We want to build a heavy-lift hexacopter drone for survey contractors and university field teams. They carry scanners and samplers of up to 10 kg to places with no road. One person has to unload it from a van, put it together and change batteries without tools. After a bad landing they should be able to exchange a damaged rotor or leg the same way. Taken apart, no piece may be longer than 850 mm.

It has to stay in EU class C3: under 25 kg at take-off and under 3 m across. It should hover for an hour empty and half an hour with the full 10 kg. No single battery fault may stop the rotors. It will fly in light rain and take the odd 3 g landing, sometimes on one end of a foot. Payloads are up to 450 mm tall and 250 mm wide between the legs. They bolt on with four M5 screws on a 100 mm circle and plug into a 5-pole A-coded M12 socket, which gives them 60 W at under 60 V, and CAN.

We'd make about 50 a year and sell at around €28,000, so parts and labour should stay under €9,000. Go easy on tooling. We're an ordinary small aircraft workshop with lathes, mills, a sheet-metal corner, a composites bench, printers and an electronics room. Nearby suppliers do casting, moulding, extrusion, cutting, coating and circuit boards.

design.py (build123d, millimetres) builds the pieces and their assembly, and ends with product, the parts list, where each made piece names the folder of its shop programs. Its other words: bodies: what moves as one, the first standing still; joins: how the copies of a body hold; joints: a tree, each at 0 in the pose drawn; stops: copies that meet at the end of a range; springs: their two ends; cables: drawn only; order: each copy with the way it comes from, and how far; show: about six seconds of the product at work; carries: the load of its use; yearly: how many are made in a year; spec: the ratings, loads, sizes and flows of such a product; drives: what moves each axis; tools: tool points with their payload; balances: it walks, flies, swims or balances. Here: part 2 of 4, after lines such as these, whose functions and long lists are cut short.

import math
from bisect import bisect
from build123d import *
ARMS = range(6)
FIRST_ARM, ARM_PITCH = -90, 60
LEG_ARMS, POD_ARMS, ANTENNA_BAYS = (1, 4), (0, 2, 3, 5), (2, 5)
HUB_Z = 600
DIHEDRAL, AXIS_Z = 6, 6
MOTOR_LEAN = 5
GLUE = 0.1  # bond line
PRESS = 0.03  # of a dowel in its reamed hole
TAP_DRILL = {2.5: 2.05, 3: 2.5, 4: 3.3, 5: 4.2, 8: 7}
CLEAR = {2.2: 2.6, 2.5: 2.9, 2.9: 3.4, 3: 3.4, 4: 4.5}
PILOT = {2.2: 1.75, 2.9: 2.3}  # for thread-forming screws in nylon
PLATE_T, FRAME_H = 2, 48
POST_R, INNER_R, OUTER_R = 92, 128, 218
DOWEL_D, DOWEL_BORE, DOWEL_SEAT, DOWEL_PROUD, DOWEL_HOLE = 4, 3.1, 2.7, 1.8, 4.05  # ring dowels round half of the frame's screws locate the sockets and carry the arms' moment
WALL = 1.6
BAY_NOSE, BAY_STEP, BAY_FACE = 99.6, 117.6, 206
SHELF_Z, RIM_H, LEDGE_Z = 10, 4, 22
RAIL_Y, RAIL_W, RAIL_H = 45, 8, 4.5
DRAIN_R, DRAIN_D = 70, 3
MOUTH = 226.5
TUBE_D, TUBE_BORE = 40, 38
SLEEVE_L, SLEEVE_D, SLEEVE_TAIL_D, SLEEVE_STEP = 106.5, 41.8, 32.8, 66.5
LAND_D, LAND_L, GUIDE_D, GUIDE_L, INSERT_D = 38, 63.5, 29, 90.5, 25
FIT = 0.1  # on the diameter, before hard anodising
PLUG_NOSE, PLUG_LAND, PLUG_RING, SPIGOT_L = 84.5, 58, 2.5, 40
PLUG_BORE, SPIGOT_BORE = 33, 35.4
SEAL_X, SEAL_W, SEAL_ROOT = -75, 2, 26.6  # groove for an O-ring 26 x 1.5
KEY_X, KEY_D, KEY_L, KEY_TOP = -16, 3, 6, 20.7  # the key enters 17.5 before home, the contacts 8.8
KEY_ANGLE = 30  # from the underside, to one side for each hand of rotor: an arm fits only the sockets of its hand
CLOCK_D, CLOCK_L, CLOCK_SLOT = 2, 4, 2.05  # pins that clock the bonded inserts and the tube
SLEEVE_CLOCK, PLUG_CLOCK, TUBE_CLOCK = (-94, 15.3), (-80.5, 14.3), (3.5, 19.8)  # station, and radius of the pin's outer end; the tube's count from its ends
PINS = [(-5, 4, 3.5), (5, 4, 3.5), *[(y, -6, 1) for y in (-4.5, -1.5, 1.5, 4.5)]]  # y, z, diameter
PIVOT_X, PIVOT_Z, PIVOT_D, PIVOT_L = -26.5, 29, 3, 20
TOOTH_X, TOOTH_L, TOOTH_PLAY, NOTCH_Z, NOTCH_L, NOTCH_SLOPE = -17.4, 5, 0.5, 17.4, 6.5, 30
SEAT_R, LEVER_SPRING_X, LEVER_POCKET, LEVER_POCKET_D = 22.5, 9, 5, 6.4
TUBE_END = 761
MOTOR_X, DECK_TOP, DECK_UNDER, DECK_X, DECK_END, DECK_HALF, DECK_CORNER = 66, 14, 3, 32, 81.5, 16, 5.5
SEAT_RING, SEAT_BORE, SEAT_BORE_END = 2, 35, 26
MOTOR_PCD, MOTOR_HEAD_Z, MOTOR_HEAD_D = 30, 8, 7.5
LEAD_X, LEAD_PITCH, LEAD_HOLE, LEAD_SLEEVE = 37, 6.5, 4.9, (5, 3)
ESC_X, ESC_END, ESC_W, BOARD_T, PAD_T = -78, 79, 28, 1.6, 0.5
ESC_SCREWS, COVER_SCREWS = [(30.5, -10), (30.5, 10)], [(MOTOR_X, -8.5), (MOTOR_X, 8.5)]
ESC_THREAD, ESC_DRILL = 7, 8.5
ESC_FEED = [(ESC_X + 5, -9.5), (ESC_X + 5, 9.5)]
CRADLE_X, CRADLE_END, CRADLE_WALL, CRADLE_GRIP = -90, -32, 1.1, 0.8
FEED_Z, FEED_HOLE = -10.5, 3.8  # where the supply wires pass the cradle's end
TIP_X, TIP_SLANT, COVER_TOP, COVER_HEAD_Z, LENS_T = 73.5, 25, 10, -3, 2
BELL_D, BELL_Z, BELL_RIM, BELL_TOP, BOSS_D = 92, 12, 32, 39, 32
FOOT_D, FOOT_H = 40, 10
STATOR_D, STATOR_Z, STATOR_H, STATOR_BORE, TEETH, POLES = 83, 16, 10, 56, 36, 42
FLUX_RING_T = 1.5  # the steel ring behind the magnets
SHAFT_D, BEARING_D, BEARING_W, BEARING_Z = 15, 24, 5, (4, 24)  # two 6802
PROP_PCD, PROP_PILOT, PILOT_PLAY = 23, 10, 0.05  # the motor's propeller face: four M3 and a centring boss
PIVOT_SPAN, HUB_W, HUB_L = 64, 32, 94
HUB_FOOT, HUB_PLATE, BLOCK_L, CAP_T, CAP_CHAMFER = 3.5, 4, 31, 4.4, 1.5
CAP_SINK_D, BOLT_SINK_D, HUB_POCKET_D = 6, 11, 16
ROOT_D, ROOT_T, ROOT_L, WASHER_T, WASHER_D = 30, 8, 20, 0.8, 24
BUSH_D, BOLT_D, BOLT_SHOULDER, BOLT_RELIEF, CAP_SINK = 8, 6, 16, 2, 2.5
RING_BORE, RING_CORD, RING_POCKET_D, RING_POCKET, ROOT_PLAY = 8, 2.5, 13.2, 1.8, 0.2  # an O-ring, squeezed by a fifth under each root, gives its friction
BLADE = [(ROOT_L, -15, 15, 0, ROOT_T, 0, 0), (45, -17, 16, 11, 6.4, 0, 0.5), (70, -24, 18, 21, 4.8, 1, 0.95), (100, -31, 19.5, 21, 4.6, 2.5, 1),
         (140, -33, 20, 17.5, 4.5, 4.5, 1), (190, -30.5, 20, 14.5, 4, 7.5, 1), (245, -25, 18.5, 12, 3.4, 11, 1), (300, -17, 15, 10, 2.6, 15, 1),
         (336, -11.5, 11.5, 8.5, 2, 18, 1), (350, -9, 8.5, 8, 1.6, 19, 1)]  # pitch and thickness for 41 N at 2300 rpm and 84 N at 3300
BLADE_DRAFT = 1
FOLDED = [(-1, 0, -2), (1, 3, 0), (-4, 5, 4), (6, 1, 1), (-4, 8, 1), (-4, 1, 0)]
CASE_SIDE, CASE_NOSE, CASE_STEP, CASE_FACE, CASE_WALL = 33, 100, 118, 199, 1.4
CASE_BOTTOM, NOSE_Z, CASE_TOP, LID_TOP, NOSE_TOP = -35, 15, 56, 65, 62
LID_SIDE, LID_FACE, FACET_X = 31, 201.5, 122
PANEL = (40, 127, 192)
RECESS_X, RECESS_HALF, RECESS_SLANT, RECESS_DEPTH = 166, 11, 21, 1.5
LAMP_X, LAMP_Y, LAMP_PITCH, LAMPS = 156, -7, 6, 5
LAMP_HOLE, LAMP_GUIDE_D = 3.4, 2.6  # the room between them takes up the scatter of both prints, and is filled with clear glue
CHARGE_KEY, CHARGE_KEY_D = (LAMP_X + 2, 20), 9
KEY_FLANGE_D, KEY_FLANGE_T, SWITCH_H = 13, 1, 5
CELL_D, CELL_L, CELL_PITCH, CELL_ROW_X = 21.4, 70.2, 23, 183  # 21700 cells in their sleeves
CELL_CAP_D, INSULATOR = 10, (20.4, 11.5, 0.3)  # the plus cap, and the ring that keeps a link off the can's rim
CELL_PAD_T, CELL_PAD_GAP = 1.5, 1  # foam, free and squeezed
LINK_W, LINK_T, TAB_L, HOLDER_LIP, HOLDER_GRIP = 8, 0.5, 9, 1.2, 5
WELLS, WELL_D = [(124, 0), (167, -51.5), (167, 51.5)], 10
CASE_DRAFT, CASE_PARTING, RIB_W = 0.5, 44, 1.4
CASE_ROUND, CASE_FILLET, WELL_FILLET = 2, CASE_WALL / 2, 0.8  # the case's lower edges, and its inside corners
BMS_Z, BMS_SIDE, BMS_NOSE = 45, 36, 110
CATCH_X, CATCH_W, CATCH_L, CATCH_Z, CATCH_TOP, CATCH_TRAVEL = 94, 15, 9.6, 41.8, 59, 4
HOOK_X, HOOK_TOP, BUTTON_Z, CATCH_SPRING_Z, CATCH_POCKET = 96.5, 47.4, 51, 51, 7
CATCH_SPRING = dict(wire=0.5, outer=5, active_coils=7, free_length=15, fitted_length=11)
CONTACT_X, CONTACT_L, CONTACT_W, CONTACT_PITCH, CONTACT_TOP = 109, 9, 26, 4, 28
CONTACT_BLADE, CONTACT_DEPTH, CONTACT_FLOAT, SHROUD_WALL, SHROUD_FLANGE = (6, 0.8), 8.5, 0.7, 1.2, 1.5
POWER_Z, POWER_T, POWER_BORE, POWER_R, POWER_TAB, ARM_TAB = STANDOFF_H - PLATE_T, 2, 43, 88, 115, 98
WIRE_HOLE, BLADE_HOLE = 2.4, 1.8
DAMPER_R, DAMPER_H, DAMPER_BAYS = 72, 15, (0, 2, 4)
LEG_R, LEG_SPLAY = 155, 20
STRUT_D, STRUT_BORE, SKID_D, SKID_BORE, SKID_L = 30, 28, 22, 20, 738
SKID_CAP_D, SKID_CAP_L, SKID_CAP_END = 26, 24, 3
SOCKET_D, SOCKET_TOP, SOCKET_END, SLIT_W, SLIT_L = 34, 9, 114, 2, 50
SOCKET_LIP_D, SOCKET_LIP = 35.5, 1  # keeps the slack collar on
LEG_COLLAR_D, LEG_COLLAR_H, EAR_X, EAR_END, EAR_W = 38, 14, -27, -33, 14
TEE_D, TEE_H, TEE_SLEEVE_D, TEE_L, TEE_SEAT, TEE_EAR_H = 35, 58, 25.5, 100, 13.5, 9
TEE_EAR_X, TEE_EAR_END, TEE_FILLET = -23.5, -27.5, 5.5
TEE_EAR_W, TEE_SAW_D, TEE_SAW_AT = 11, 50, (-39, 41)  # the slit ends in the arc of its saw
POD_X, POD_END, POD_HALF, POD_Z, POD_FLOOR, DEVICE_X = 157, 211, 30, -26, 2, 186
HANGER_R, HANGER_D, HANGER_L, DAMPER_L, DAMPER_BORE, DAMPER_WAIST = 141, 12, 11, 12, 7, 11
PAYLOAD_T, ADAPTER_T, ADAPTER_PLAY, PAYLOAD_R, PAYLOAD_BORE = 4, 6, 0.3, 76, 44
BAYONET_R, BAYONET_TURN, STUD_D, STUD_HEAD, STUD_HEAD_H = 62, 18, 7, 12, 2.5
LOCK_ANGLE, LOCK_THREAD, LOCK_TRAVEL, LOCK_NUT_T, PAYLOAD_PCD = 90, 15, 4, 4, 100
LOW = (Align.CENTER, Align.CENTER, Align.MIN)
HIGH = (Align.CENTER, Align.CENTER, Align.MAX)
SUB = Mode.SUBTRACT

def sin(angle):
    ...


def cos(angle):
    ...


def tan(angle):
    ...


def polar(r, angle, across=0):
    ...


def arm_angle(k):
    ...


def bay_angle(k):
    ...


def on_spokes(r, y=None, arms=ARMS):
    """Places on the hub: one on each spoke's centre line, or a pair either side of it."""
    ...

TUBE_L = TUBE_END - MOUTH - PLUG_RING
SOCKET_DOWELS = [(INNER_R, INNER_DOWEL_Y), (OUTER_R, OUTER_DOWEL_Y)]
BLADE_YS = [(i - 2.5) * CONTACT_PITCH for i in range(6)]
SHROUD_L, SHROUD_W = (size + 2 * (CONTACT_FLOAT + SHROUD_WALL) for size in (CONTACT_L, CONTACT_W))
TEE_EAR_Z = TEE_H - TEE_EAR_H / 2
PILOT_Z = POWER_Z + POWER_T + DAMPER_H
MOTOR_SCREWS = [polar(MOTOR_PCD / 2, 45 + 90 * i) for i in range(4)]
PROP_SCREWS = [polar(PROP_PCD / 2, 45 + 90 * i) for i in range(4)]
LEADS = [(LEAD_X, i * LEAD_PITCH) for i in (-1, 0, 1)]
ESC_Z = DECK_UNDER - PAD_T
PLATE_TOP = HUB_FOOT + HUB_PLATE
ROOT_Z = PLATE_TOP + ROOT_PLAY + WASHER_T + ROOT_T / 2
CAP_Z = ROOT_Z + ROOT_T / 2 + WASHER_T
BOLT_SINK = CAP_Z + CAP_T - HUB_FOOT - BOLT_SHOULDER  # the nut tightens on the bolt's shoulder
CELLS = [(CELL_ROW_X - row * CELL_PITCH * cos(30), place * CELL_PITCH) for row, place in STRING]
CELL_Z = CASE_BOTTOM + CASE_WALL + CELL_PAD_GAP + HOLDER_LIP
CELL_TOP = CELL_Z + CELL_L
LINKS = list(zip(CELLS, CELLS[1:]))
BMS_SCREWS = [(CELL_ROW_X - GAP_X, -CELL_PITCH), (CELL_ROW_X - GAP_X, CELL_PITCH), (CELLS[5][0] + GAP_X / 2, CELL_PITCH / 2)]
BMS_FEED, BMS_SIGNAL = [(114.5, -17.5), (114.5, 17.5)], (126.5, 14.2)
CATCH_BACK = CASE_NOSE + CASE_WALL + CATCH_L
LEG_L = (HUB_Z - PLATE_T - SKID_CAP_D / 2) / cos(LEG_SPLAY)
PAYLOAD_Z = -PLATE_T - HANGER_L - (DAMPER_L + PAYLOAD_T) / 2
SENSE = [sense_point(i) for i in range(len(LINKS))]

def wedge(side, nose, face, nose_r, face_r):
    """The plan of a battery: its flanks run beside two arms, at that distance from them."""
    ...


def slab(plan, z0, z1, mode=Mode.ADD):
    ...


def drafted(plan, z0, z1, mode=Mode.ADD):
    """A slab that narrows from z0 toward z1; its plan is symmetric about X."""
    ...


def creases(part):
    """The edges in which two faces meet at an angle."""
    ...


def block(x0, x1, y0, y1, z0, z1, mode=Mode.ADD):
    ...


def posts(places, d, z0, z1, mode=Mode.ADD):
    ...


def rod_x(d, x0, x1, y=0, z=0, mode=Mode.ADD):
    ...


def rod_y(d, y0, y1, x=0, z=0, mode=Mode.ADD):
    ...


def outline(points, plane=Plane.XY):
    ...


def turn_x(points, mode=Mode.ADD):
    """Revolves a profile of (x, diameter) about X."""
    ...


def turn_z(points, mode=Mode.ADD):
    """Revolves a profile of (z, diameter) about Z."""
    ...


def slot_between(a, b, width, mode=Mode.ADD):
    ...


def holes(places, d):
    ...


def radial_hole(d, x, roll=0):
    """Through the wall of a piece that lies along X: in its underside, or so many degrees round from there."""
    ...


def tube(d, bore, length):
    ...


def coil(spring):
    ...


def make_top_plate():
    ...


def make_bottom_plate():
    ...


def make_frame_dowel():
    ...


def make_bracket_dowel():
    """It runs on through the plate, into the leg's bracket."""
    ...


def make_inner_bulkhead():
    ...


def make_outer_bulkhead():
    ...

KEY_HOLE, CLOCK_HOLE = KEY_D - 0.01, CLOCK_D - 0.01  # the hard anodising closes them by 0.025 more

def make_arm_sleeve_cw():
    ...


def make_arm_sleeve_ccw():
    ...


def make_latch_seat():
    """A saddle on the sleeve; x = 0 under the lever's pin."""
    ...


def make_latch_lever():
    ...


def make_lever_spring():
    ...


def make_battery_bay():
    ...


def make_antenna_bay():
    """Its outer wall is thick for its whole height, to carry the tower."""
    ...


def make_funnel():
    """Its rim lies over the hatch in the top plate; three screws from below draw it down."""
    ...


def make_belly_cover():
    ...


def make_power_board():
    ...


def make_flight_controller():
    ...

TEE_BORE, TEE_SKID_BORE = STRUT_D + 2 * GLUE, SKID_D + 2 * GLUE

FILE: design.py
def tee_side():
    """The tee as seen along the skid."""
    r, under_ear = TEE_D / 2, TEE_H - TEE_EAR_H
    with BuildSketch(mode=Mode.PRIVATE) as side:
        with BuildLine():
            keel = CenterArc((0, 0), TEE_SLEEVE_D / 2, -160, 140)
            Polyline(keel @ 1, (r + 0.5, TEE_SEAT), (r + 0.5, TEE_H), (TEE_EAR_END - 0.5, TEE_H), (TEE_EAR_END - 0.5, under_ear), (-r - 0.5, under_ear), (-r - 0.5, TEE_SEAT), keel @ 0)
        make_face()
        fillet([v for v in side.vertices() if abs(v.Y - under_ear) < 0.01 and v.X > TEE_EAR_END], TEE_FILLET + 1)
    return side.sketch


def tee_plan():
    """Its socket and ear as seen along the strut."""
    with BuildSketch(mode=Mode.PRIVATE) as plan:
        Circle(TEE_D / 2)
        Rectangle(-TEE_EAR_END, TEE_EAR_W, align=(Align.MAX, Align.CENTER))
        fillet([v for v in plan.vertices() if abs(abs(v.Y) - TEE_EAR_W / 2) < 0.01 and v.X > TEE_EAR_END + 1], TEE_FILLET)
    return plan.sketch


def make_skid_tee():
    """Aluminium: it carries the moment of a landing on the skid's end."""
    with BuildPart() as part:
        extrude(Plane.XZ * tee_side(), amount=TEE_D / 2 + 0.5, both=True)
        with BuildSketch(Plane.XY.offset(TEE_SEAT)):
            Rectangle(2 * TEE_D, 2 * TEE_D)
            add(tee_plan(), mode=SUB)
        extrude(amount=TEE_H, mode=SUB)
        rod_y(TEE_SLEEVE_D, -TEE_L / 2, TEE_L / 2)
        turn_z([(TEE_SEAT, 0), (TEE_SEAT, TEE_BORE), (TEE_H - 0.5, TEE_BORE), (TEE_H, TEE_BORE + 1), (TEE_H, 0)], SUB)
        rod_y(TEE_SKID_BORE, -TEE_L, TEE_L, mode=SUB)
        for side in (-1, 1):
            with Locations(Rot(side * 90, 0, 0) * Pos(0, 0, TEE_L / 2)):
                Cone(TEE_SKID_BORE / 2, TEE_SKID_BORE / 2 + 0.5, 0.5, align=HIGH, mode=SUB)
        with BuildSketch(Plane.XZ):
            slot_between(TEE_SAW_AT, (TEE_SAW_AT[0], TEE_H), TEE_SAW_D)
        extrude(amount=SLIT_W / 2, both=True, mode=SUB)
        rod_y(CLEAR[3], -TEE_EAR_W, TEE_EAR_W, TEE_EAR_X, TEE_EAR_Z, SUB)
    return part.part


def make_skid_cap():
    with BuildPart() as part:
        posts([(0, 0)], SKID_CAP_D, SKID_CAP_END - SKID_CAP_L, SKID_CAP_END)
        fillet(part.edges().group_by(Axis.Z)[-1], 4)
        Cylinder(SKID_D / 2 - 0.2, SKID_CAP_L, align=HIGH, mode=SUB)
    return part.part


# ---- Arm
PLUG_NOSE_SIDE = [(-PLUG_NOSE, GUIDE_D - FIT - 1.2), (0.6 - PLUG_NOSE, GUIDE_D - FIT), (-PLUG_LAND - 4.5, GUIDE_D - FIT), (-PLUG_LAND, LAND_D - FIT), (0, LAND_D - FIT), (0, TUBE_D), (PLUG_RING, TUBE_D)]
PLUG_END = PLUG_RING + SPIGOT_L
PLUG_TUBE_SIDE = [(PLUG_END, TUBE_BORE - 2 * GLUE - 1), (PLUG_END - 0.5, TUBE_BORE - 2 * GLUE), (PLUG_RING, TUBE_BORE - 2 * GLUE)]
PLUG_INSIDE = [(PLUG_END, SPIGOT_BORE), (11, SPIGOT_BORE), (9, PLUG_BORE), (1 - PLUG_LAND, PLUG_BORE), (-3 - PLUG_LAND, INSERT_D)]
NOTCH_X = PIVOT_X + TOOTH_X - TOOTH_PLAY


def arm_plug(hand):
    """hand: 1 for an anticlockwise rotor. The pin in its spigot sets the motor's lean."""
    with BuildPart() as part:
        turn_x(PLUG_NOSE_SIDE + PLUG_TUBE_SIDE[::-1] + PLUG_INSIDE + [(-PLUG_NOSE, INSERT_D)])
        turn_x([(SEAL_X - SEAL_W / 2, SEAL_ROOT), (SEAL_X + SEAL_W / 2, SEAL_ROOT), (SEAL_X + SEAL_W / 2, LAND_D), (SEAL_X - SEAL_W / 2, LAND_D)], SUB)
        extrude(outline([(NOTCH_X, NOTCH_Z), (NOTCH_X + NOTCH_L, NOTCH_Z), (NOTCH_X + NOTCH_L, NOTCH_Z + 3), (NOTCH_X - 3 * tan(NOTCH_SLOPE), NOTCH_Z + 3)], Plane.XZ), amount=LAND_D, both=True, mode=SUB)
        radial_hole(KEY_HOLE, KEY_X, hand * KEY_ANGLE)
        radial_hole(CLOCK_HOLE, PLUG_CLOCK[0])
        radial_hole(CLOCK_HOLE, PLUG_RING + TUBE_CLOCK[0], hand * MOTOR_LEAN)
    return part.part


def make_arm_plug_cw():
    return arm_plug(-1)


def make_arm_plug_ccw():
    return arm_plug(1)


CUP_L, FLANGE_L, PIN_L, PIN_INSERT_L = 6, 2, 9, 12
SOCKET_FACE = -PLUG_NOSE - FLANGE_L - 0.2
POWER_PINS, SIGNAL_PINS = PINS[:2], PINS[2:]
SEATED_PIN, SEATED_DEPTH = PINS[-1], 1.5  # a sprung pin, pressed in by 1: it meets its pad only when the latch's tooth is in its notch


def clock_groove(x0, x1):
    """In an insert's underside, for its clocking pin."""
    block(x0, x1, -CLOCK_SLOT / 2, CLOCK_SLOT / 2, -INSERT_D, CLOCK_L + 0.3 - PLUG_CLOCK[1], SUB)


def make_arm_power_socket():
    d = POWER_PINS[0][2]
    with BuildPart() as part:
        rod_x(d + 1, -SLEEVE_L - SOCKET_FACE - CUP_L, 0)
        rod_x(d + 2.5, -PIN_L - 5, -PIN_L - 3)  # the collar that the insert is moulded round
        rod_x(d, -PIN_L - 1, 0, mode=SUB)
    return part.part


def make_arm_socket_insert():
    """x = 0 at its face."""
    back, contact = -SLEEVE_L - SOCKET_FACE, make_arm_power_socket()
    with BuildPart() as part:
        rod_x(INSERT_D - GLUE, back, 0)
        rod_x(GUIDE_D - 0.6, -GUIDE_L - SOCKET_FACE, 0)
        for y, z, d in POWER_PINS:
            rod_x(d + 1, back, 0, y, z, SUB)
            add(Pos(0, y, z) * contact, mode=SUB)
        for y, z, d in SIGNAL_PINS:
            rod_x(d + 1, back - CUP_L, back, y, z)
            rod_x(d, -SEATED_DEPTH if (y, z, d) == SEATED_PIN else -PIN_L - 1, 0, y, z, SUB)
            with Locations(Location((0, y, z), (0, 90, 0))):
                Cone(d / 2, d / 2 + 0.6, 0.8, align=HIGH, mode=SUB)  # lead-in
        clock_groove(back, SLEEVE_CLOCK[0] + CLOCK_D - SOCKET_FACE)
    return part.part


def make_arm_power_pin():
    d, tip, cup = POWER_PINS[0][2], -FLANGE_L - PIN_L, PIN_INSERT_L + CUP_L
    with BuildPart() as part:
        turn_x([(tip, 0), (tip, d - 1.6), (tip + 0.8, d), (0, d), (0, d + 1), (cup, d + 1), (cup, 0)])
        rod_x(d + 2.5, 4, 6)
    return part.part


def make_arm_pin_insert():
    """x = 0 at the plug's nose."""
    contact = make_arm_power_pin()
    with BuildPart() as part:
        rod_x(INSERT_D - GLUE, 0, PIN_INSERT_L)
        rod_x(GUIDE_D - 1.5, -FLANGE_L, 0)
        with Locations(*[(0, y, z) for y, z, _ in POWER_PINS]):
            add(contact, mode=SUB)
        for y, z, d in SIGNAL_PINS:
            rod_x(d + 1, PIN_INSERT_L, PIN_INSERT_L + CUP_L, y, z)
            rod_x(d, SOCKET_FACE + PLUG_NOSE - SEATED_DEPTH if (y, z, d) == SEATED_PIN else -FLANGE_L - PIN_L, 0, y, z)
        clock_groove(PLUG_CLOCK[0] - CLOCK_D + PLUG_NOSE, PIN_INSERT_L)
    return part.part


def make_arm_tube():
    """A notch in each end, in line, takes the clocking pins of plug and motor seat."""
    with BuildPart() as part:
        add(tube(TUBE_D, TUBE_BORE, TUBE_L))
        with BuildSketch(Plane.YZ):
            with Locations((0, 0), (0, TUBE_L)):
                SlotCenterToCenter(2 * TUBE_CLOCK[0] + 1, CLOCK_SLOT, rotation=90)
        extrude(amount=TUBE_D, mode=SUB)
    return part.part


SEAT_OUTSIDE = [(-SPIGOT_L, TUBE_BORE - 2 * GLUE - 1), (0.5 - SPIGOT_L, TUBE_BORE - 2 * GLUE), (0, TUBE_BORE - 2 * GLUE), (0, TUBE_D), (DECK_END, TUBE_D)]


def make_motor_seat():
    screws = [(MOTOR_X + x, y) for x, y in MOTOR_SCREWS]
    with BuildPart() as part:
        turn_x(SEAT_OUTSIDE + [(DECK_END, 0), (SEAT_BORE_END, 0), (SEAT_BORE_END, SEAT_BORE), (-SPIGOT_L, SEAT_BORE)])
        block(SEAT_RING, DECK_END, -TUBE_D, TUBE_D, -TUBE_D, DECK_UNDER, SUB)
        block(DECK_X, DECK_END, -TUBE_D, TUBE_D, DECK_TOP, TUBE_D, SUB)
        with BuildSketch():
            with Locations(*[(DECK_X + 40, side * (DECK_HALF + 10)) for side in (-1, 1)]):
                RectangleRounded(80, 20, DECK_CORNER)
        extrude(amount=TUBE_D, mode=SUB)
        posts(screws, CLEAR[4], DECK_UNDER, DECK_TOP, SUB)
        posts(screws, MOTOR_HEAD_D, DECK_UNDER, MOTOR_HEAD_Z, SUB)
        posts(LEADS, LEAD_HOLE, DECK_UNDER, DECK_TOP, SUB)
        posts(COVER_SCREWS, 3, DECK_UNDER, DECK_TOP, SUB)
        posts(ESC_SCREWS, 2.5, DECK_UNDER, DECK_UNDER + ESC_THREAD, SUB)
        posts(ESC_SCREWS, TAP_DRILL[2.5], DECK_UNDER, DECK_UNDER + ESC_DRILL, SUB)
        radial_hole(CLOCK_D - PRESS, -TUBE_CLOCK[0])
    return part.part


def make_lead_sleeve():
    return tube(*LEAD_SLEEVE, DECK_TOP - DECK_UNDER)


def make_speed_controller():
    """Its parts face down in the pod."""
    with BuildPart() as part:
        with BuildSketch():
            with Locations(((ESC_X + ESC_END) / 2, 0)):
                RectangleRounded(ESC_END - ESC_X, ESC_W, 2)
            holes(ESC_SCREWS, 2.7)
            holes(COVER_SCREWS, 3.2)
            holes(ESC_FEED + LEADS, WIRE_HOLE)
        extrude(amount=BOARD_T)
    return part.part


def make_controller_cradle():
    """Two rails, bonded into the seat's spigot, hold the edges of the speed controller's tail; its end ring bears in the tube and steadies the supply wires."""
    spigot, outside, edge, under = SEAT_BORE - 2 * GLUE, TUBE_BORE - 0.4, ESC_W / 2, ESC_Z - BOARD_T
    with BuildPart() as part:
        turn_x([(CRADLE_END, spigot - 2 * CRADLE_WALL), (CRADLE_END, spigot - 0.6), (CRADLE_END - 0.5, spigot), (-SPIGOT_L, spigot), (-SPIGOT_L, outside), (-SPIGOT_L - 2, outside), (-SPIGOT_L - 2, spigot - 2 * CRADLE_WALL)])
        turn_x([(CRADLE_X, spigot), (CRADLE_X, outside - 1), (CRADLE_X + 0.5, outside), (CRADLE_X + 3, outside), (CRADLE_X + 3, spigot)])
        with BuildPart():
            block(CRADLE_X, CRADLE_X + 3, -TUBE_D, TUBE_D, FEED_Z - 3.2, FEED_Z + 3.2)
            for side in (-1, 1):
                block(CRADLE_X, CRADLE_END, *sorted((side * (edge - CRADLE_GRIP), side * (edge + 2.5))), under - WALL, ESC_Z + WALL)
                block(CRADLE_X, -SPIGOT_L, *sorted((side * edge, side * TUBE_D)), under, ESC_Z)
            rod_x(outside - 1, CRADLE_X, CRADLE_END, mode=Mode.INTERSECT)
        groove = [(ESC_X - 1, under), (CRADLE_END - 2, under), (CRADLE_END, under - 0.6), (CRADLE_END, ESC_Z + 0.6), (CRADLE_END - 2, ESC_Z), (ESC_X - 1, ESC_Z)]
        extrude(outline(groove, Plane.XZ), amount=edge + 0.2, both=True, mode=SUB)
        for _, y in ESC_FEED:
            rod_x(FEED_HOLE, CRADLE_X, CRADLE_X + 3, y, FEED_Z, SUB)
    return part.part


def make_thermal_pad():
    with BuildPart() as part:
        with BuildSketch():
            with Locations(((SEAT_BORE_END + MOTOR_X + 6) / 2, 0)):
                RectangleRounded(MOTOR_X + 6 - SEAT_BORE_END, ESC_W, 2)
            holes(ESC_SCREWS + COVER_SCREWS, 3.4)
            slot_between(LEADS[0], LEADS[-1], 5, SUB)
        extrude(amount=PAD_T)
    return part.part


def tip_plane(inward=0):
    """The slanted end of the pod; z points out and down."""
    return Plane((TIP_X, 0, -TUBE_D / 2), x_dir=(0, 1, 0), z_dir=(cos(TIP_SLANT), 0, -sin(TIP_SLANT))).offset(-inward)


def make_pod_cover():
    start, far, board = SEAT_RING + 0.1, DECK_END + 20, ESC_Z - BOARD_T
    with BuildPart() as part:
        rod_x(TUBE_D, start, far)
        rod_x(TUBE_D - 2 * WALL, start + 2, far, mode=SUB)
        rod_x(SEAT_BORE - 0.4, -2, start)  # a lip in the seat's bore
        rod_x(SEAT_BORE - 0.4 - 2, -2, start + 2, mode=SUB)
        block(-2, start, -TUBE_D, TUBE_D, -11, TUBE_D, SUB)
        block(start, start + 2, -DECK_HALF, DECK_HALF, -6, TUBE_D, SUB)
        block(-2, DECK_X + 5.7, -TUBE_D, TUBE_D, DECK_UNDER - 0.1, TUBE_D, SUB)
        block(-2, far, -TUBE_D, TUBE_D, COVER_TOP, TUBE_D, SUB)
        block(DECK_X, far, -DECK_HALF - 0.2, DECK_HALF + 0.2, DECK_UNDER - 0.1, TUBE_D, SUB)
        block(DECK_END + 0.2, far, -DECK_HALF - 0.3, DECK_HALF + 0.3, COVER_TOP - WALL, COVER_TOP)
        with BuildPart(mode=Mode.ADD):
            posts(COVER_SCREWS, 9, -TUBE_D / 2, COVER_HEAD_Z + WALL)
            posts(COVER_SCREWS, 7, COVER_HEAD_Z, board)
            rod_x(TUBE_D - WALL, 0, far, mode=Mode.INTERSECT)
        posts(COVER_SCREWS, 6.4, -TUBE_D, COVER_HEAD_Z, SUB)
        posts([(start + 4, 0)], DRAIN_D, -TUBE_D, 0, SUB)  # at the pod's lowest point
        posts(COVER_SCREWS, CLEAR[3], COVER_HEAD_Z, board, SUB)
        split(bisect_by=tip_plane(LENS_T), keep=Keep.BOTTOM)
    return part.part


def make_pod_lens():
    with BuildPart() as part:
        rod_x(TUBE_D, TIP_X - 10, DECK_END + 20)
        block(0, DECK_END + 20, -TUBE_D, TUBE_D, COVER_TOP, TUBE_D, SUB)
        split(bisect_by=tip_plane(LENS_T), keep=Keep.TOP)
        with BuildPart(mode=Mode.ADD):  # a rim that locates it in the cover
            rod_x(TUBE_D - 2 * WALL - 0.3, TIP_X - 10, DECK_END + 20)
            rod_x(TUBE_D - 2 * WALL - 2.7, TIP_X - 10, DECK_END + 20, mode=SUB)
            block(0, DECK_END + 20, -TUBE_D, TUBE_D, -2, TUBE_D, SUB)
            split(bisect_by=tip_plane(LENS_T + 1.2), keep=Keep.TOP)
        split(bisect_by=tip_plane(), keep=Keep.BOTTOM)
    return part.part


# ---- Motor, bought
def make_motor_base():
    (low, high), seat = BEARING_Z, BEARING_D - 0.01
    with BuildPart() as part:
        turn_z([(0, seat), (0, FOOT_D), (FOOT_H, FOOT_D), (FOOT_H, BELL_D - 6), (FOOT_H + 1.5, BELL_D - 6), (FOOT_H + 1.5, STATOR_BORE + 3), (STATOR_Z, STATOR_BORE + 3), (STATOR_Z, STATOR_BORE),
                (STATOR_Z + STATOR_H, STATOR_BORE), (STATOR_Z + STATOR_H, STATOR_BORE - 3), (FOOT_H + 2.5, STATOR_BORE - 3), (FOOT_H + 2.5, BEARING_D + 4), (high + BEARING_W, BEARING_D + 4),
                (high + BEARING_W, seat), (high, seat), (high, BEARING_D - 2), (low + BEARING_W, BEARING_D - 2), (low + BEARING_W, seat)])
        with BuildSketch(Plane.XY.offset(FOOT_H)):
            with PolarLocations(37, 12):
                RectangleRounded(7, 13, 2)  # cooling air
        extrude(amount=1.5, mode=SUB)
        posts(MOTOR_SCREWS, 4, 0, FOOT_H - 1, SUB)
        posts([(x - MOTOR_X, y) for x, y in LEADS], 4.5, FOOT_H - 2, FOOT_H + 1)
    return part.part


def make_motor_stator():
    with BuildPart() as part:
        with BuildSketch():
            Circle(STATOR_BORE / 2 + 2.5)
            with PolarLocations(STATOR_D / 2 - 6, TEETH):
                Rectangle(11, 2.4)
            with PolarLocations(STATOR_D / 2 - 0.6, TEETH):
                Rectangle(1, 5.4)
            Circle(STATOR_BORE / 2, mode=SUB)
        extrude(amount=STATOR_H)
    return part.part


def make_motor_winding():
    inner = STATOR_BORE / 2 + 3
    with BuildPart() as one:
        with BuildSketch(Plane.YZ.offset(inner)):
            Rectangle(5, STATOR_H + 4)
            Rectangle(2.4, STATOR_H, mode=SUB)
        extrude(amount=9)
    with BuildPart() as part:
        with PolarLocations(0, TEETH):
            add(one.part)
        turn_z([(STATOR_H / 2 + 0.5, 2 * inner - 3), (STATOR_H / 2 + 0.5, 2 * inner + 1), (STATOR_H / 2 + 1.5, 2 * inner + 1), (STATOR_H / 2 + 1.5, 2 * inner - 3)])  # the links between coils
    return part.part


def make_motor_bell():
    low, high = BEARING_Z
    roof, seat = high + BEARING_W + 0.6, SHAFT_D + 0.005
    with BuildPart() as part:
        turn_z([(BELL_Z, BELL_D - 2), (BELL_Z, BELL_D), (BELL_RIM - 1.5, BELL_D), (BELL_RIM, BELL_D - 3), (BELL_RIM, BELL_D - 7), (BELL_RIM - 1, BELL_D - 10), (BELL_RIM + 0.5, 50), (BELL_TOP - 3, BOSS_D), (BELL_TOP, BOSS_D),
                (BELL_TOP, PROP_PILOT), (BELL_TOP + 2, PROP_PILOT), (BELL_TOP + 2, 0), (roof, 0), (roof, SHAFT_D - 4), (low - 2.5, SHAFT_D - 4), (low - 2.5, SHAFT_D), (low - 1.1, SHAFT_D), (low - 1.1, 14.3), (low, 14.3), (low, seat),
                (high + BEARING_W, seat), (high + BEARING_W, SHAFT_D + 2.5), (roof, SHAFT_D + 2.5), (roof, BOSS_D), (BELL_RIM - 0.8, 48), (roof, BELL_D - 10), (roof, BELL_D - 2)])
        posts(PROP_SCREWS, 3, BELL_TOP - 8, BELL_TOP, SUB)
    return part.part


def make_motor_magnets():
    with BuildPart() as part:
        with BuildSketch():
            Circle(BELL_D / 2 - 1)
            Circle(BELL_D / 2 - 1 - FLUX_RING_T, mode=SUB)
            with PolarLocations(STATOR_D / 2 + 1.6, POLES):
                Rectangle(2.4, 5)
        extrude(amount=STATOR_H + 2)
    return part.part


def make_bearing_inner():
    return tube(17.9, SHAFT_D, BEARING_W)


def make_bearing_outer():
    return tube(BEARING_D, 18, BEARING_W)


def make_circlip():
    with BuildPart() as part:
        with BuildSketch():
            with Locations((0, 0.4)):
                Circle(8.9)
            with GridLocations(6.7, 0, 2, 1):
                with Locations((0, -8)):
                    RectangleRounded(3.4, 4.2, 1)
            Circle(14.3 / 2, mode=SUB)
            Rectangle(3.3, 12, align=(Align.CENTER, Align.MAX), mode=SUB)
        extrude(amount=1)
    return part.part


# ---- Propeller; its blades open along x
BOLTS = [(-PIVOT_SPAN / 2, 0), (PIVOT_SPAN / 2, 0)]
CAP_HOLES = [polar(PROP_PCD / 2, 45 * i) for i in range(8)]


def hub_plan():
    with BuildSketch(mode=Mode.PRIVATE) as plan:
        SlotCenterToCenter(PIVOT_SPAN, HUB_W - 2)
    return plan.sketch


def make_propeller_hub():
    with BuildPart() as part:
        slab(hub_plan(), HUB_FOOT, PLATE_TOP)
        Cylinder(HUB_W / 2 - 1, HUB_FOOT, align=LOW)
        block(-BLOCK_L / 2, BLOCK_L / 2, 1 - HUB_W / 2, HUB_W / 2 - 1, PLATE_TOP, CAP_Z)
        posts([(0, 0)], PROP_PILOT + PILOT_PLAY, 0, CAP_Z, SUB)
        posts([(0, 0)], HUB_POCKET_D, HUB_FOOT, CAP_Z, SUB)
        posts(CAP_HOLES, CLEAR[3], 0, CAP_Z, SUB)
        posts(BOLTS, BOLT_D, 0, CAP_Z, SUB)
        posts(BOLTS, RING_POCKET_D, PLATE_TOP - RING_POCKET, PLATE_TOP, SUB)
    return part.part


def make_propeller_cap():
    with BuildPart() as part:
        with BuildSketch():
            RectangleRounded(HUB_L, HUB_W, 11)
        extrude(amount=CAP_T)
        chamfer(part.edges().group_by(Axis.Z)[-1], CAP_CHAMFER)
        posts(CAP_HOLES, CLEAR[3], 0, CAP_T, SUB)
        posts(CAP_HOLES, CAP_SINK_D, CAP_T - CAP_SINK, CAP_T, SUB)
        posts(BOLTS, BOLT_D, 0, CAP_T, SUB)
        posts(BOLTS, BOLT_SINK_D, CAP_T - BOLT_SINK, CAP_T, SUB)
    return part.part


def blade_rows(count=22):
    """BLADE at even steps of span, on curves that don't overshoot it."""
    rates = [[(v - u) / (b[0] - a[0]) for u, v in zip(a, b)] for a, b in zip(BLADE, BLADE[1:])]
    slopes = [[1] + [0] * 6, *([2 * p * q / (p + q) if p * q > 0 else 0 for p, q in zip(a, b)] for a, b in zip(rates, rates[1:])), rates[-1]]
    rows = []
    for i in range(count):
        x = ROOT_L + (BLADE[-1][0] - ROOT_L) * i / (count - 1)
        k = min(bisect([row[0] for row in BLADE], x), len(BLADE) - 1) - 1
        h = BLADE[k + 1][0] - BLADE[k][0]
        t = (x - BLADE[k][0]) / h
        rows.append([(1 + 2 * t) * (1 - t) ** 2 * a + t * (1 - t) ** 2 * h * p + t * t * (3 - 2 * t) * b + t * t * (t - 1) * h * q for a, b, p, q in zip(BLADE[k], BLADE[k + 1], slopes[k], slopes[k + 1])])
    return rows


# From trailing to leading edge: place on the chord, and the aerofoil's back and face in thicknesses.
AEROFOIL = [(0, -0.5, -0.5), (0.15, -0.17, -0.5), (0.35, 0.18, -0.5), (0.55, 0.43, -0.5), (0.72, 0.5, -0.5), (0.86, 0.39, -0.48), (0.95, 0.14, -0.41), (1, -0.25, -0.25)]
EDGE_T = 0.8


def blade_section(row, hand):
    """The points of the back and of the face at one row."""
    x, trail, lead, pitch, thick, rise, foil = row
    back, face = [], []
    for u, upper, lower in AEROFOIL:
        y, core = trail + u * (lead - trail), thick - EDGE_T
        top, under = (core * (foil * v + (1 - foil) * flat) for v, flat in ((upper, 0.5), (lower, -0.5)))
        lean = (1 - 2 * u) * tan(BLADE_DRAFT) * (EDGE_T + (1 - foil) * core)
        back.append(Vector(x, hand * (y + lean), rise + y * tan(pitch) + top + EDGE_T / 2))
        face.append(Vector(x, hand * y, rise + y * tan(pitch) + under - EDGE_T / 2))
    return back, face


def blade(hand):
    """Pressed carbon on a foam core, bought in pairs of matched moment. hand: 1 turns anticlockwise."""
    sections = []
    for row in blade_rows():
        back, face = blade_section(row, hand)
        steps = [math.asin(u * 0.95) for u, _, _ in AEROFOIL]
        sections.append(Wire([Edge.make_spline(back, parameters=steps), Edge.make_line(back[-1], face[-1]), Edge.make_spline(face, parameters=steps), Edge.make_line(face[0], back[0])]))
    with BuildPart() as part:
        with BuildSketch(Plane.XY.offset(-ROOT_T / 2)):
            SlotCenterPoint((ROOT_L, 0), (0, 0), ROOT_D)
        extrude(amount=ROOT_T, taper=BLADE_DRAFT)
        split(bisect_by=Plane.YZ.offset(ROOT_L), keep=Keep.BOTTOM)
        add(Solid.make_loft(sections))
        Hole(BUSH_D / 2)
    return part.part


def make_blade_cw():
    return blade(-1)


def make_blade_ccw():
    return blade(1)


BUSH_OUTSIDE = [(ROOT_T / 2 - 0.1, BUSH_D - 0.6), (ROOT_T / 2 - 0.6, BUSH_D - GLUE), (0.1 - ROOT_T / 2, BUSH_D - GLUE)]
BUSH_BORE = BOLT_D + 0.05

def make_blade_bush():
    """Bonded into the blade's root."""
    with BuildPart() as part:
        turn_z(BUSH_OUTSIDE + [(BUSH_OUTSIDE[-1][0], BUSH_BORE), (BUSH_OUTSIDE[0][0], BUSH_BORE)])
    return part.part


def make_blade_washer():
    return tube(WASHER_D, BOLT_D + 0.3, WASHER_T)


def make_blade_bolt():
    """z = 0 under the head."""
    end = -BOLT_SHOULDER
    with BuildPart() as part:
        turn_z([(end - 9.5, 0), (end - 9.5, 4), (end - 9, 5), (end - BOLT_RELIEF, 5), (end - BOLT_RELIEF, 3.9), (end, 3.9), (end, BOLT_D), (0, BOLT_D), (0, 10), (2.4, 10), (3, 8.8), (3, 0)])
        with BuildSketch(Plane.XY.offset(3)):
            RegularPolygon(1.5, 6, major_radius=False)
        extrude(amount=-2.4, mode=SUB)
    return part.part


# ---- Battery
def case_plan(nose, inset=0):
    return wedge(CASE_SIDE + inset, nose + inset, CASE_FACE - inset, 6 - inset, 9 - inset)


LID_SCREW_Z = CELL_TOP - 1.8


def well_plan(d):
    """A round well behind the nose, and a channel in each flank."""
    with BuildSketch(mode=Mode.PRIVATE) as plan:
        with Locations(WELLS[0]):
            Circle(d / 2)
        for x, y in WELLS[1:]:
            dx, dy = polar(12, math.copysign(90 + ARM_PITCH / 2, y))
            slot_between((x, y), (x + dx, y + dy), d)
    return plan.sketch


def case_outside():
    with BuildSketch(mode=Mode.PRIVATE) as ribs:  # two to each rail
        with Locations(*[(CASE_FACE + RAIL_H, y + side * (RAIL_W - RIB_W) / 2) for y in (-RAIL_Y, RAIL_Y) for side in (-1, 1)]):
            Rectangle(RAIL_H + 0.8, RIB_W, align=(Align.MAX, Align.CENTER))
    with BuildPart(mode=Mode.PRIVATE) as part:
        for nose, floor in ((CASE_NOSE, NOSE_Z), (CASE_STEP, CASE_BOTTOM)):
            drafted(case_plan(nose), CASE_PARTING, floor)
            fillet(part.edges().group_by(Axis.Z)[0], CASE_ROUND)
        step = creases(part.part).filter_by(Axis.Y).sort_by_distance((CASE_STEP, 0, NOSE_Z))[0]
        with BuildSketch(Plane.XZ) as cove:  # in the corner under the nose
            x, leg = step.center().X, 2 * CASE_FILLET
            Polygon((x, NOSE_Z), (x - leg, NOSE_Z), (x - leg, NOSE_Z + leg), (x + leg, NOSE_Z + leg), (x + leg, NOSE_Z - leg), (x + leg * tan(CASE_DRAFT), NOSE_Z - leg), align=None)
            fillet(cove.vertices().sort_by_distance((x, NOSE_Z, 0))[0], CASE_FILLET)
        extrude(amount=step.length / 2, both=True)
        drafted(ribs.sketch, CASE_PARTING, LEDGE_Z)
        fillet([edge for edge in creases(part.part) if abs(edge.center().X - CASE_FACE) < 1 and edge.length > RAIL_W and edge.center().Z < CASE_PARTING - 1], CASE_FILLET)  # the ribs' roots
        drafted(case_plan(CASE_NOSE), CASE_PARTING, CASE_TOP)
        drafted(well_plan(WELL_D - 2.4), CASE_BOTTOM, LID_SCREW_Z, SUB)
    return part.part


def make_battery_case():
    inset = CASE_WALL - (CASE_TOP - CATCH_Z) * tan(CASE_DRAFT)
    with BuildPart(mode=Mode.PRIVATE) as room:
        drafted(case_plan(CASE_NOSE, inset), CASE_TOP, NOSE_Z + CASE_WALL)
        fillet(room.edges().group_by(Axis.Z)[0], CASE_FILLET)
        drafted(case_plan(CASE_STEP, inset), CASE_TOP, CASE_BOTTOM + CASE_WALL)
        drafted(well_plan(WELL_D), CASE_BOTTOM, CELL_TOP, SUB)
        fillet([edge for edge in creases(room.part) if edge.bounding_box().size.Z > NOSE_Z], WELL_FILLET)  # where the wells meet the walls
        fillet(room.edges().group_by(Axis.Z)[0], CASE_FILLET)
    with BuildSketch(mode=Mode.PRIVATE) as notch:
        with Locations((CASE_NOSE, 0)):
            Rectangle(4 * CASE_WALL, CATCH_W + 0.8)
    with BuildPart() as part:
        add(case_outside())
        add(room.part, mode=SUB)
        drafted(notch.sketch, CASE_TOP, CATCH_Z - 0.2, SUB)
        block(CONTACT_X - SHROUD_L / 2 - GLUE, CONTACT_X + SHROUD_L / 2 + GLUE, -SHROUD_W / 2 - GLUE, SHROUD_W / 2 + GLUE, NOSE_Z, NOSE_Z + CASE_WALL, SUB)
        posts(WELLS, CLEAR[2.9], LID_SCREW_Z, CELL_TOP, SUB)
    return part.part


LAMP_YS = [LAMP_Y + (i - (LAMPS - 1) / 2) * LAMP_PITCH for i in range(LAMPS)]


def recess_plan(margin):
    """The hollow between the lamps and the panel's outer seam."""
    x0, x1 = RECESS_X - margin, PANEL[2] + margin
    halves = [RECESS_HALF + margin / cos(RECESS_SLANT) + (x - RECESS_X) * tan(RECESS_SLANT) for x in (x0, x1)]
    with BuildSketch(mode=Mode.PRIVATE) as plan:
        Polygon((x0, -halves[0]), (x1, -halves[1]), (x1, halves[1]), (x0, halves[0]), align=None)
        fillet(plan.vertices().group_by(Axis.X)[0], 2 + margin)
    return plan.sketch


def lid_blank(inset):
    """The lid's outer body, or the room inside it."""
    top, nose = LID_TOP - inset, NOSE_TOP - inset
    with BuildPart(mode=Mode.PRIVATE) as part:
        slab(wedge(LID_SIDE + 2.1 * inset, CASE_NOSE + inset, LID_FACE - 2.4 * inset, 7 - inset, 9 - inset), CASE_TOP, top)
        if not inset:
            chamfer(part.edges().group_by(Axis.Z)[-1], 2)
        extrude(outline([(CASE_NOSE - 1, nose), (FACET_X, top), (FACET_X, top + 1), (CASE_NOSE - 1, top + 1)], Plane.XZ), amount=LID_FACE, both=True, mode=SUB)
    return part.part


def make_battery_lid():
    side, nose, face = PANEL
    with BuildPart() as part:
        add(lid_blank(0))
        add(lid_blank(WALL), mode=SUB)
        with BuildSketch(mode=Mode.PRIVATE) as lip:
            add(case_plan(CASE_NOSE, CASE_WALL + 0.2))
            add(case_plan(CASE_NOSE, CASE_WALL + 1.4), mode=SUB)
            Rectangle(2 * FACET_X, 2 * LID_FACE, mode=SUB)
        slab(lip.sketch, CASE_TOP - 2, CASE_TOP)
        with BuildSketch(mode=Mode.PRIVATE) as ledge:
            add(case_plan(CASE_NOSE, 0))
            add(case_plan(CASE_NOSE, CASE_WALL + 1.4), mode=SUB)
            Rectangle(2 * FACET_X, 2 * LID_FACE, mode=SUB)
        slab(ledge.sketch, CASE_TOP, CASE_TOP + WALL)
        with BuildSketch(mode=Mode.PRIVATE) as seam:  # round the panel
            add(wedge(side, nose, face, 2, 3))
            add(wedge(side + 1, nose + 1, face - 1, 1, 2), mode=SUB)
        slab(seam.sketch, LID_TOP - 0.7, LID_TOP, SUB)
        slab(recess_plan(WALL), LID_TOP - RECESS_DEPTH - WALL, LID_TOP - 1)
        slab(recess_plan(0), LID_TOP - RECESS_DEPTH, LID_TOP, SUB)
        posts([CHARGE_KEY], CHARGE_KEY_D + 0.6, LID_TOP - WALL, LID_TOP, SUB)
        posts(WELLS, 7, CELL_TOP + HOLDER_LIP, LID_TOP - 1)
        posts(WELLS, PILOT[2.9], CELL_TOP, CELL_TOP + 14, SUB)
        block(CASE_NOSE + 1, CATCH_BACK + CATCH_TRAVEL, -CATCH_W / 2, CATCH_W / 2, CATCH_TOP + 0.4, NOSE_TOP - 1)  # keeps the catch down
        block(CASE_NOSE - 1, CASE_NOSE + CASE_WALL, -CATCH_W / 2 - 0.25, CATCH_W / 2 + 0.25, CASE_TOP - 1, CATCH_TOP + 0.4, SUB)
        block(CASE_NOSE + CASE_WALL, CATCH_BACK + CATCH_TRAVEL, -CATCH_W / 2 - 2.25, CATCH_W / 2 + 2.25, CASE_TOP - 1, CATCH_TOP + 0.4, SUB)
        posts([(LAMP_X, y) for y in LAMP_YS], LAMP_HOLE, LID_TOP - 3, LID_TOP, SUB)
    return part.part


def make_lamp_window():
    """Five light guides on a bar; z = 0 on the lid's underside."""
    with BuildPart() as part:
        with BuildSketch():
            slot_between((0, LAMP_YS[0]), (0, LAMP_YS[-1]), 6)
        extrude(amount=-1.2)
        posts([(0, y) for y in LAMP_YS], LAMP_GUIDE_D, BMS_Z + BOARD_T + 2 - LID_TOP + WALL, WALL)
    return part.part


KEY_POST = BMS_Z + BOARD_T + SWITCH_H + 0.6 - LID_TOP + WALL


def make_charge_key():
    """A soft pad that seals the lid's opening and gives under a finger; z = 0 on the lid's underside."""
    with BuildPart() as part:
        turn_z([(WALL, 0), (WALL, CHARGE_KEY_D - 1), (WALL - 0.5, CHARGE_KEY_D), (0, CHARGE_KEY_D), (0, KEY_FLANGE_D), (-KEY_FLANGE_T, KEY_FLANGE_D), (-KEY_FLANGE_T, 5), (KEY_POST, 4), (KEY_POST, 0)])
    return part.part


def make_battery_catch():
    """x = 0 at the back of the case's nose wall."""
    wall = CASE_NOSE + CASE_WALL
    tip, hook = CATCH_X - wall, HOOK_X - wall
    with BuildPart() as part:
        block(0, CATCH_L, -CATCH_W / 2 - 2, CATCH_W / 2 + 2, CATCH_Z, CATCH_TOP)
        extrude(outline([(0, CATCH_Z), (-CASE_WALL, CATCH_Z), (hook, HOOK_TOP - 1), (hook, HOOK_TOP), (-CASE_WALL, HOOK_TOP), (-CASE_WALL, BUTTON_Z), (tip, BUTTON_Z), (tip, CATCH_TOP - 4), (tip + 3, CATCH_TOP), (0, CATCH_TOP)], Plane.XZ),
                amount=CATCH_W / 2, both=True)
        rod_x(CATCH_SPRING["outer"] + 0.6, CATCH_L - CATCH_POCKET, CATCH_L, z=CATCH_SPRING_Z, mode=SUB)
    return part.part


def make_catch_spring():
    return coil(CATCH_SPRING)


def holder(links, tabs=()):
    """A comb for one end of the cells; they end on z = 0 and lie above it."""
    with BuildPart(mode=Mode.PRIVATE) as part:
        with BuildSketch(Plane.XY.offset(-HOLDER_LIP)):
            with Locations(*CELLS):
                RegularPolygon(CELL_PITCH / 2 + 0.6, 6, major_radius=False, rotation=30)
        extrude(amount=HOLDER_LIP + HOLDER_GRIP)
        posts(CELLS, CELL_D + 0.4, 0, HOLDER_GRIP, SUB)
        posts(SENSE[::2], 3.2, -HOLDER_LIP, HOLDER_GRIP, SUB)
        posts(WELLS, WELL_D + 0.4, -HOLDER_LIP, HOLDER_GRIP, SUB)
        with BuildSketch():
            with Locations(*CELLS):
                Circle(7.5)
            for a, b in [*links, *tabs]:
                slot_between(a, b, LINK_W + 0.6)
        extrude(amount=-HOLDER_LIP, mode=SUB)
    return part.part


def make_cell_pad():
    """Foam under the pack: it takes up the heights' scatter and keeps the cells still."""
    with BuildPart() as part:
        with BuildSketch():
            with Locations(*CELLS):
                RegularPolygon(CELL_PITCH / 2 + 0.3, 6, major_radius=False, rotation=30)
            holes(WELLS, WELL_D + 2)
        extrude(amount=CELL_PAD_T)
    return part.part


def make_lower_holder():
    with BuildPart() as part:
        add(holder(LINKS[::2]))
        with BuildSketch():
            for (a, b), gap in zip(LINKS[::2], SENSE[::2]):
                slot_between(((a[0] + b[0]) / 2, (a[1] + b[1]) / 2), gap, 3.2)
        extrude(amount=-HOLDER_LIP, mode=SUB)
    return part.part


TABS = [((x, y), (x - TAB_L * sin(30), y + math.copysign(TAB_L * cos(30), y))) for x, y in (CELLS[0], CELLS[-1])]


def make_upper_holder():
    """z = 0 on the cells' upper ends. Its nose is the catch's guide."""
    front, back, guide = CASE_NOSE + CASE_WALL + 0.2, CATCH_BACK + CATCH_TRAVEL, CATCH_W / 2 + 2.25
    floor, top = CATCH_Z - 0.2 - CELL_TOP, CASE_TOP - 0.2 - CELL_TOP
    with BuildPart() as part:
        add(holder(LINKS[1::2], TABS).mirror(Plane.XY))
        with BuildSketch():
            for well, cells in zip(WELLS, (CELLS[5:6], CELLS[1:3], CELLS[9:11])):
                for cell in cells:
                    slot_between(well, cell, 8)
                holes(cells, 15)
            for link in LINKS[1::2]:
                slot_between(*link, LINK_W + 0.6, SUB)
        extrude(amount=HOLDER_LIP)
        block(back - 2, WELLS[0][0], -4, 4, 0, HOLDER_LIP)
        block(back - 2, WELLS[0][0] - 4, -4, 4, 0, floor + 1)
        block(front, back + CASE_WALL, -guide - CASE_WALL, guide + CASE_WALL, floor - CASE_WALL, top)
        block(front, back, -guide, guide, floor, top, SUB)
        posts(WELLS, CLEAR[2.9], 0, HOLDER_LIP, SUB)
        posts(BMS_SCREWS, 4.6, 0.6, BMS_Z - CELL_TOP)
        posts(BMS_SCREWS, PILOT[2.2], 0, BMS_Z - CELL_TOP, SUB)
    return part.part


def make_cell():
    rim = CELL_L - INSULATOR[2]
    with BuildPart() as part:
        turn_z([(0, 0), (0, CELL_D), (rim - 0.4, CELL_D), (rim, CELL_D - 0.8), (rim, CELL_CAP_D), (CELL_L, CELL_CAP_D), (CELL_L, 0)])
    return part.part


def make_cell_insulator():
    return tube(*INSULATOR)


def strip(length):
    with BuildPart() as part:
        with BuildSketch():
            slot_between((0, 0), (length, 0), LINK_W)
        extrude(amount=LINK_T)
    return part.part


def make_cell_link():
    return strip(CELL_PITCH)


def make_cell_tab():
    return strip(TAB_L)


def make_battery_board():
    with BuildPart() as part:
        with BuildSketch():
            add(wedge(BMS_SIDE, BMS_NOSE, CASE_FACE - 4, 2, 6))
            with Locations((BMS_NOSE, 0)):
                RectangleRounded(2 * (WELLS[0][0] + 5 - BMS_NOSE), CATCH_W + 9, 3, mode=SUB)
            add(well_plan(8.4), mode=SUB)  # round the lid's posts
            holes(BMS_SCREWS, 2.5)
            holes(BMS_FEED + [tab for _, tab in TABS], WIRE_HOLE)
        extrude(amount=BOARD_T)
    return part.part


def make_battery_plug():
    """The battery's half: its blades hang inside a shroud. z = 0 under the case's nose."""
    with BuildPart() as part:
        Box(SHROUD_L + 2 * SHROUD_FLANGE, SHROUD_W + 2 * SHROUD_FLANGE, SHROUD_FLANGE, align=HIGH)
        Box(SHROUD_L, SHROUD_W, CONTACT_TOP - NOSE_Z, align=LOW)
        with Locations((0, 0, CONTACT_DEPTH)):
            Box(SHROUD_L - 2 * SHROUD_WALL, SHROUD_W - 2 * SHROUD_WALL, CONTACT_DEPTH + SHROUD_FLANGE, align=HIGH, mode=SUB)
        with Locations(*[(0, y, 0) for y in BLADE_YS]):
            Box(*CONTACT_BLADE, CONTACT_DEPTH, align=LOW)
    return part.part


def make_battery_socket():
    """The hub's half, which is live while another battery is on: its sprung contacts lie sunk in slots, along which the blades float. z = 0 on the power board."""
    top, (width, thick) = NOSE_Z + CONTACT_DEPTH - 0.6 - POWER_Z - POWER_T, CONTACT_BLADE
    slot = [(thick / 2, top - CONTACT_DEPTH), (thick / 2, top - 1.5), (thick / 2 + 0.7, top)]
    with BuildPart() as part:
        Box(CONTACT_L, CONTACT_W, top, align=LOW)
        chamfer(part.edges().group_by(Axis.Z)[-1], 0.6)
        for y in BLADE_YS:
            extrude(outline([(y + side * dy, z) for side in (1, -1) for dy, z in slot[::side]], Plane.YZ), amount=width / 2 + CONTACT_FLOAT, both=True, mode=SUB)
        posts([(0, y) for y in BLADE_YS], BLADE_HOLE - 0.2, -POWER_T - 1, 0)
    return part.part


# ---- Standard parts
def screw(d, length, head_d, head_h, socket, dome=False):
    with BuildPart() as part:
        Cylinder(head_d / 2, head_h, align=LOW)
        fillet(part.edges().group_by(Axis.Z)[-1], 0.8 * head_h if dome else 0.1 * d)
        turn_z([(0, 0), (0, d), (0.12 * d - length, d), (-length, 0.76 * d), (-length, 0)])
        with BuildSketch(Plane.XY.offset(head_h)):
            RegularPolygon(socket / 2, 6, major_radius=False)
        extrude(amount=-0.55 * head_h, mode=SUB)
    return part.part


def button_screw(d, length):
    return screw(d, length, 1.9 * d, 0.55 * d, 0.63 * d, dome=True)


def cap_screw(d, length):
    return screw(d, length, {2.5: 4.5, 3: 5.5, 4: 7}[d], d, 0.8 * d)


def tapping_screw(d, length):
    with BuildPart() as part:
        turn_z([(-length, 0), (-length, 0.2 * d), (0.8 * d - length, d), (0, d), (0, 1.9 * d), (0.48 * d, 1.9 * d), (0.83 * d, 1.25 * d), (0.83 * d, 0)])
        with Locations((0, 0, 0.83 * d)):
            Box(d, 0.25 * d, 0.4 * d, align=HIGH, mode=SUB)
            Box(0.25 * d, d, 0.4 * d, align=HIGH, mode=SUB)
    return part.part


def nut(d, flats, height, collar=0):
    with BuildPart() as part:
        with BuildSketch():
            RegularPolygon(flats / 2, 6, major_radius=False)
        extrude(amount=height)
        if collar:
            posts([(0, 0)], 0.94 * flats, height, height + collar)
        Hole(d / 2)
    return part.part


def dowel(d, length):
    with BuildPart() as part:
        Cylinder(d / 2, length, align=LOW)
        chamfer(part.edges().filter_by(GeomType.CIRCLE), 0.1 * d)
    return part.part


def o_ring(bore, cord):
    with BuildPart() as part:
        Torus((bore + cord) / 2, cord / 2)
    return part.part


def make_board_damper():
    with BuildPart() as part:
        Cylinder(4, DAMPER_H, align=LOW)
        posts([(0, 0)], 3, 0, 5.5, SUB)
        posts([(0, 0)], 3, DAMPER_H - 5.5, DAMPER_H, SUB)
    return part.part


# ---- Where the copies stand
HUB = Pos(0, 0, HUB_Z)
FLIP, ALONG_X, ALONG_Y = Rot(180, 0, 0), Rot(0, 90, 0), Rot(-90, 0, 0)


def hand(k):
    return 1 if k % 2 else -1


def spoke(k):
    return HUB * Rot(0, 0, arm_angle(k))


def bay(k):
    return HUB * Rot(0, 0, bay_angle(k))


def mouth(k):
    return spoke(k) * Pos(0, 0, AXIS_Z) * Rot(0, -DIHEDRAL, 0) * Pos(MOUTH, 0, 0)


def pivot(k):
    return mouth(k) * Pos(PIVOT_X, 0, PIVOT_Z)


def pod(k):
    """Each motor leans the way that adds to its own yaw torque."""
    return mouth(k) * Pos(TUBE_END - MOUTH, 0, 0) * Rot(hand(k) * MOTOR_LEAN, 0, 0)


def motor(k):
    return pod(k) * Pos(MOTOR_X, 0, DECK_TOP)


def rotor(k):
    return motor(k) * Rot(0, 0, 90 + FOLDED[k][0])


def prop(k):
    return rotor(k) * Pos(0, 0, BELL_TOP)


def blade_at(k, i):
    return prop(k) * Pos(*BOLTS[i], ROOT_Z) * Rot(0, 0, 90 + FOLDED[k][1 + i])


def leg(k):
    return spoke(k) * Pos(LEG_R, 0, -PLATE_T) * Rot(0, -LEG_SPLAY, 0)


def tee(k):
    return leg(k) * Pos(0, 0, -LEG_L)


def tower(k):
    return bay(k) * Pos(BAY_FACE, 0, 0)


def device(k):
    return spoke(k) * Pos(DEVICE_X, 0, POD_Z)


def over(place, spots, z, turn=Rot()):
    return [place * Pos(x, y, z) * turn for x, y in spots]


def each(place, *local, arms=ARMS):
    return [place(k) * at for k in arms for at in local or [Pos()]]


def spots(places, z, turn=Rot()):
    return over(Pos(), places, z, turn)


def radial_pin(x, top, roll=0):
    """A pin in the underside of a piece along X, or so many degrees round from there; its outer end at that radius."""
    return Rot(roll, 0, 0) * Pos(x, 0, -top)


def link_at(a, b, z):
    return Pos(*a, z) * Rot(0, 0, math.degrees(math.atan2(b[1] - a[1], b[0] - a[0])))


HANGERS = on_spokes(HANGER_R, arms=POD_ARMS)
LOCK = HUB * Pos(*polar(BAYONET_R, LOCK_ANGLE), PAYLOAD_Z - ADAPTER_PLAY - LOCK_THREAD) * FLIP
COLLAR = Pos(0, 0, SOCKET_LIP + 0.4 + LEG_COLLAR_H / 2 - SOCKET_END)
CELL_PLACES = [Pos(*cell, CELL_Z) if i % 2 else Pos(*cell, CELL_TOP) * FLIP for i, cell in enumerate(CELLS)]
CW_ARMS, CCW_ARMS = ARMS[::2], ARMS[1::2]
CATCH = Pos(CASE_NOSE + CASE_WALL, 0, 0)

if __name__ == "__main__":
    tapping, small_tapping = tapping_screw(2.9, 9.5), tapping_screw(2.2, 6.5)
    frame_screw, board_screw, clock_pin = button_screw(3, 10), button_screw(3, 6), dowel(CLOCK_D, CLOCK_L)

    def at(places, piece):
        return [place * piece for place in places]

    assembly = Compound(children=[
        HUB * Pos(0, 0, -PLATE_T) * make_bottom_plate(),  # Bottom plate-1
        HUB * Pos(0, 0, FRAME_H) * make_top_plate(),  # Top plate-1
        HUB * make_funnel(),  # Funnel-1
        HUB * make_belly_cover(),  # Belly cover-1
        HUB * Pos(0, 0, POWER_Z) * make_power_board(),  # Power board-1
        HUB * Pos(0, 0, PILOT_Z) * make_flight_controller(),  # Flight controller-1
        *at(each(spoke, Pos(INNER_R, 0, 0)), make_inner_bulkhead()),  # Inner bulkhead
        *at(each(spoke, Pos(OUTER_R, 0, 0)), make_outer_bulkhead()),  # Outer bulkhead
        *at(each(spoke, *spots(SOCKET_DOWELS, FRAME_H - DOWEL_SEAT)) + each(spoke, *spots(SOCKET_DOWELS, DOWEL_SEAT, FLIP), arms=POD_ARMS), make_frame_dowel()),  # Frame dowel
        *at(each(spoke, *spots(SOCKET_DOWELS, DOWEL_SEAT, FLIP), arms=LEG_ARMS), make_bracket_dowel()),  # Bracket dowel
        *at(each(mouth, arms=CW_ARMS), make_arm_sleeve_cw()),  # Arm sleeve CW
        *at(each(mouth, arms=CCW_ARMS), make_arm_sleeve_ccw()),  # Arm sleeve CCW
        *at(each(mouth, radial_pin(*SLEEVE_CLOCK), radial_pin(*PLUG_CLOCK)), clock_pin),  # Insert pin
        *at(each(mouth, Pos(SOCKET_FACE, 0, 0)), make_arm_socket_insert()),  # Arm socket insert
        *at(each(mouth, *[Pos(SOCKET_FACE, y, z) for y, z, _ in POWER_PINS]), make_arm_power_socket()),  # Arm power socket
        *at(each(mouth, Pos(PIVOT_X, 0, 0)), make_latch_seat()),  # Latch seat
        *at(each(pivot), make_latch_lever()),  # Latch lever
        *at(each(pivot, Pos(0, -PIVOT_L / 2, 0) * ALONG_Y), dowel(PIVOT_D, PIVOT_L)),  # Latch pin
        *at(each(pivot, Pos(LEVER_SPRING_X, 0, SEAT_R - PIVOT_Z)), make_lever_spring()),  # Lever spring
        *at(each(bay, arms=[k for k in ARMS if k not in ANTENNA_BAYS]), make_battery_bay()),  # Battery bay
        *at(each(bay, arms=ANTENNA_BAYS), make_antenna_bay()),  # Antenna bay
        *at(each(bay, Pos(CONTACT_X, 0, POWER_Z + POWER_T)), make_battery_socket()),  # Battery socket
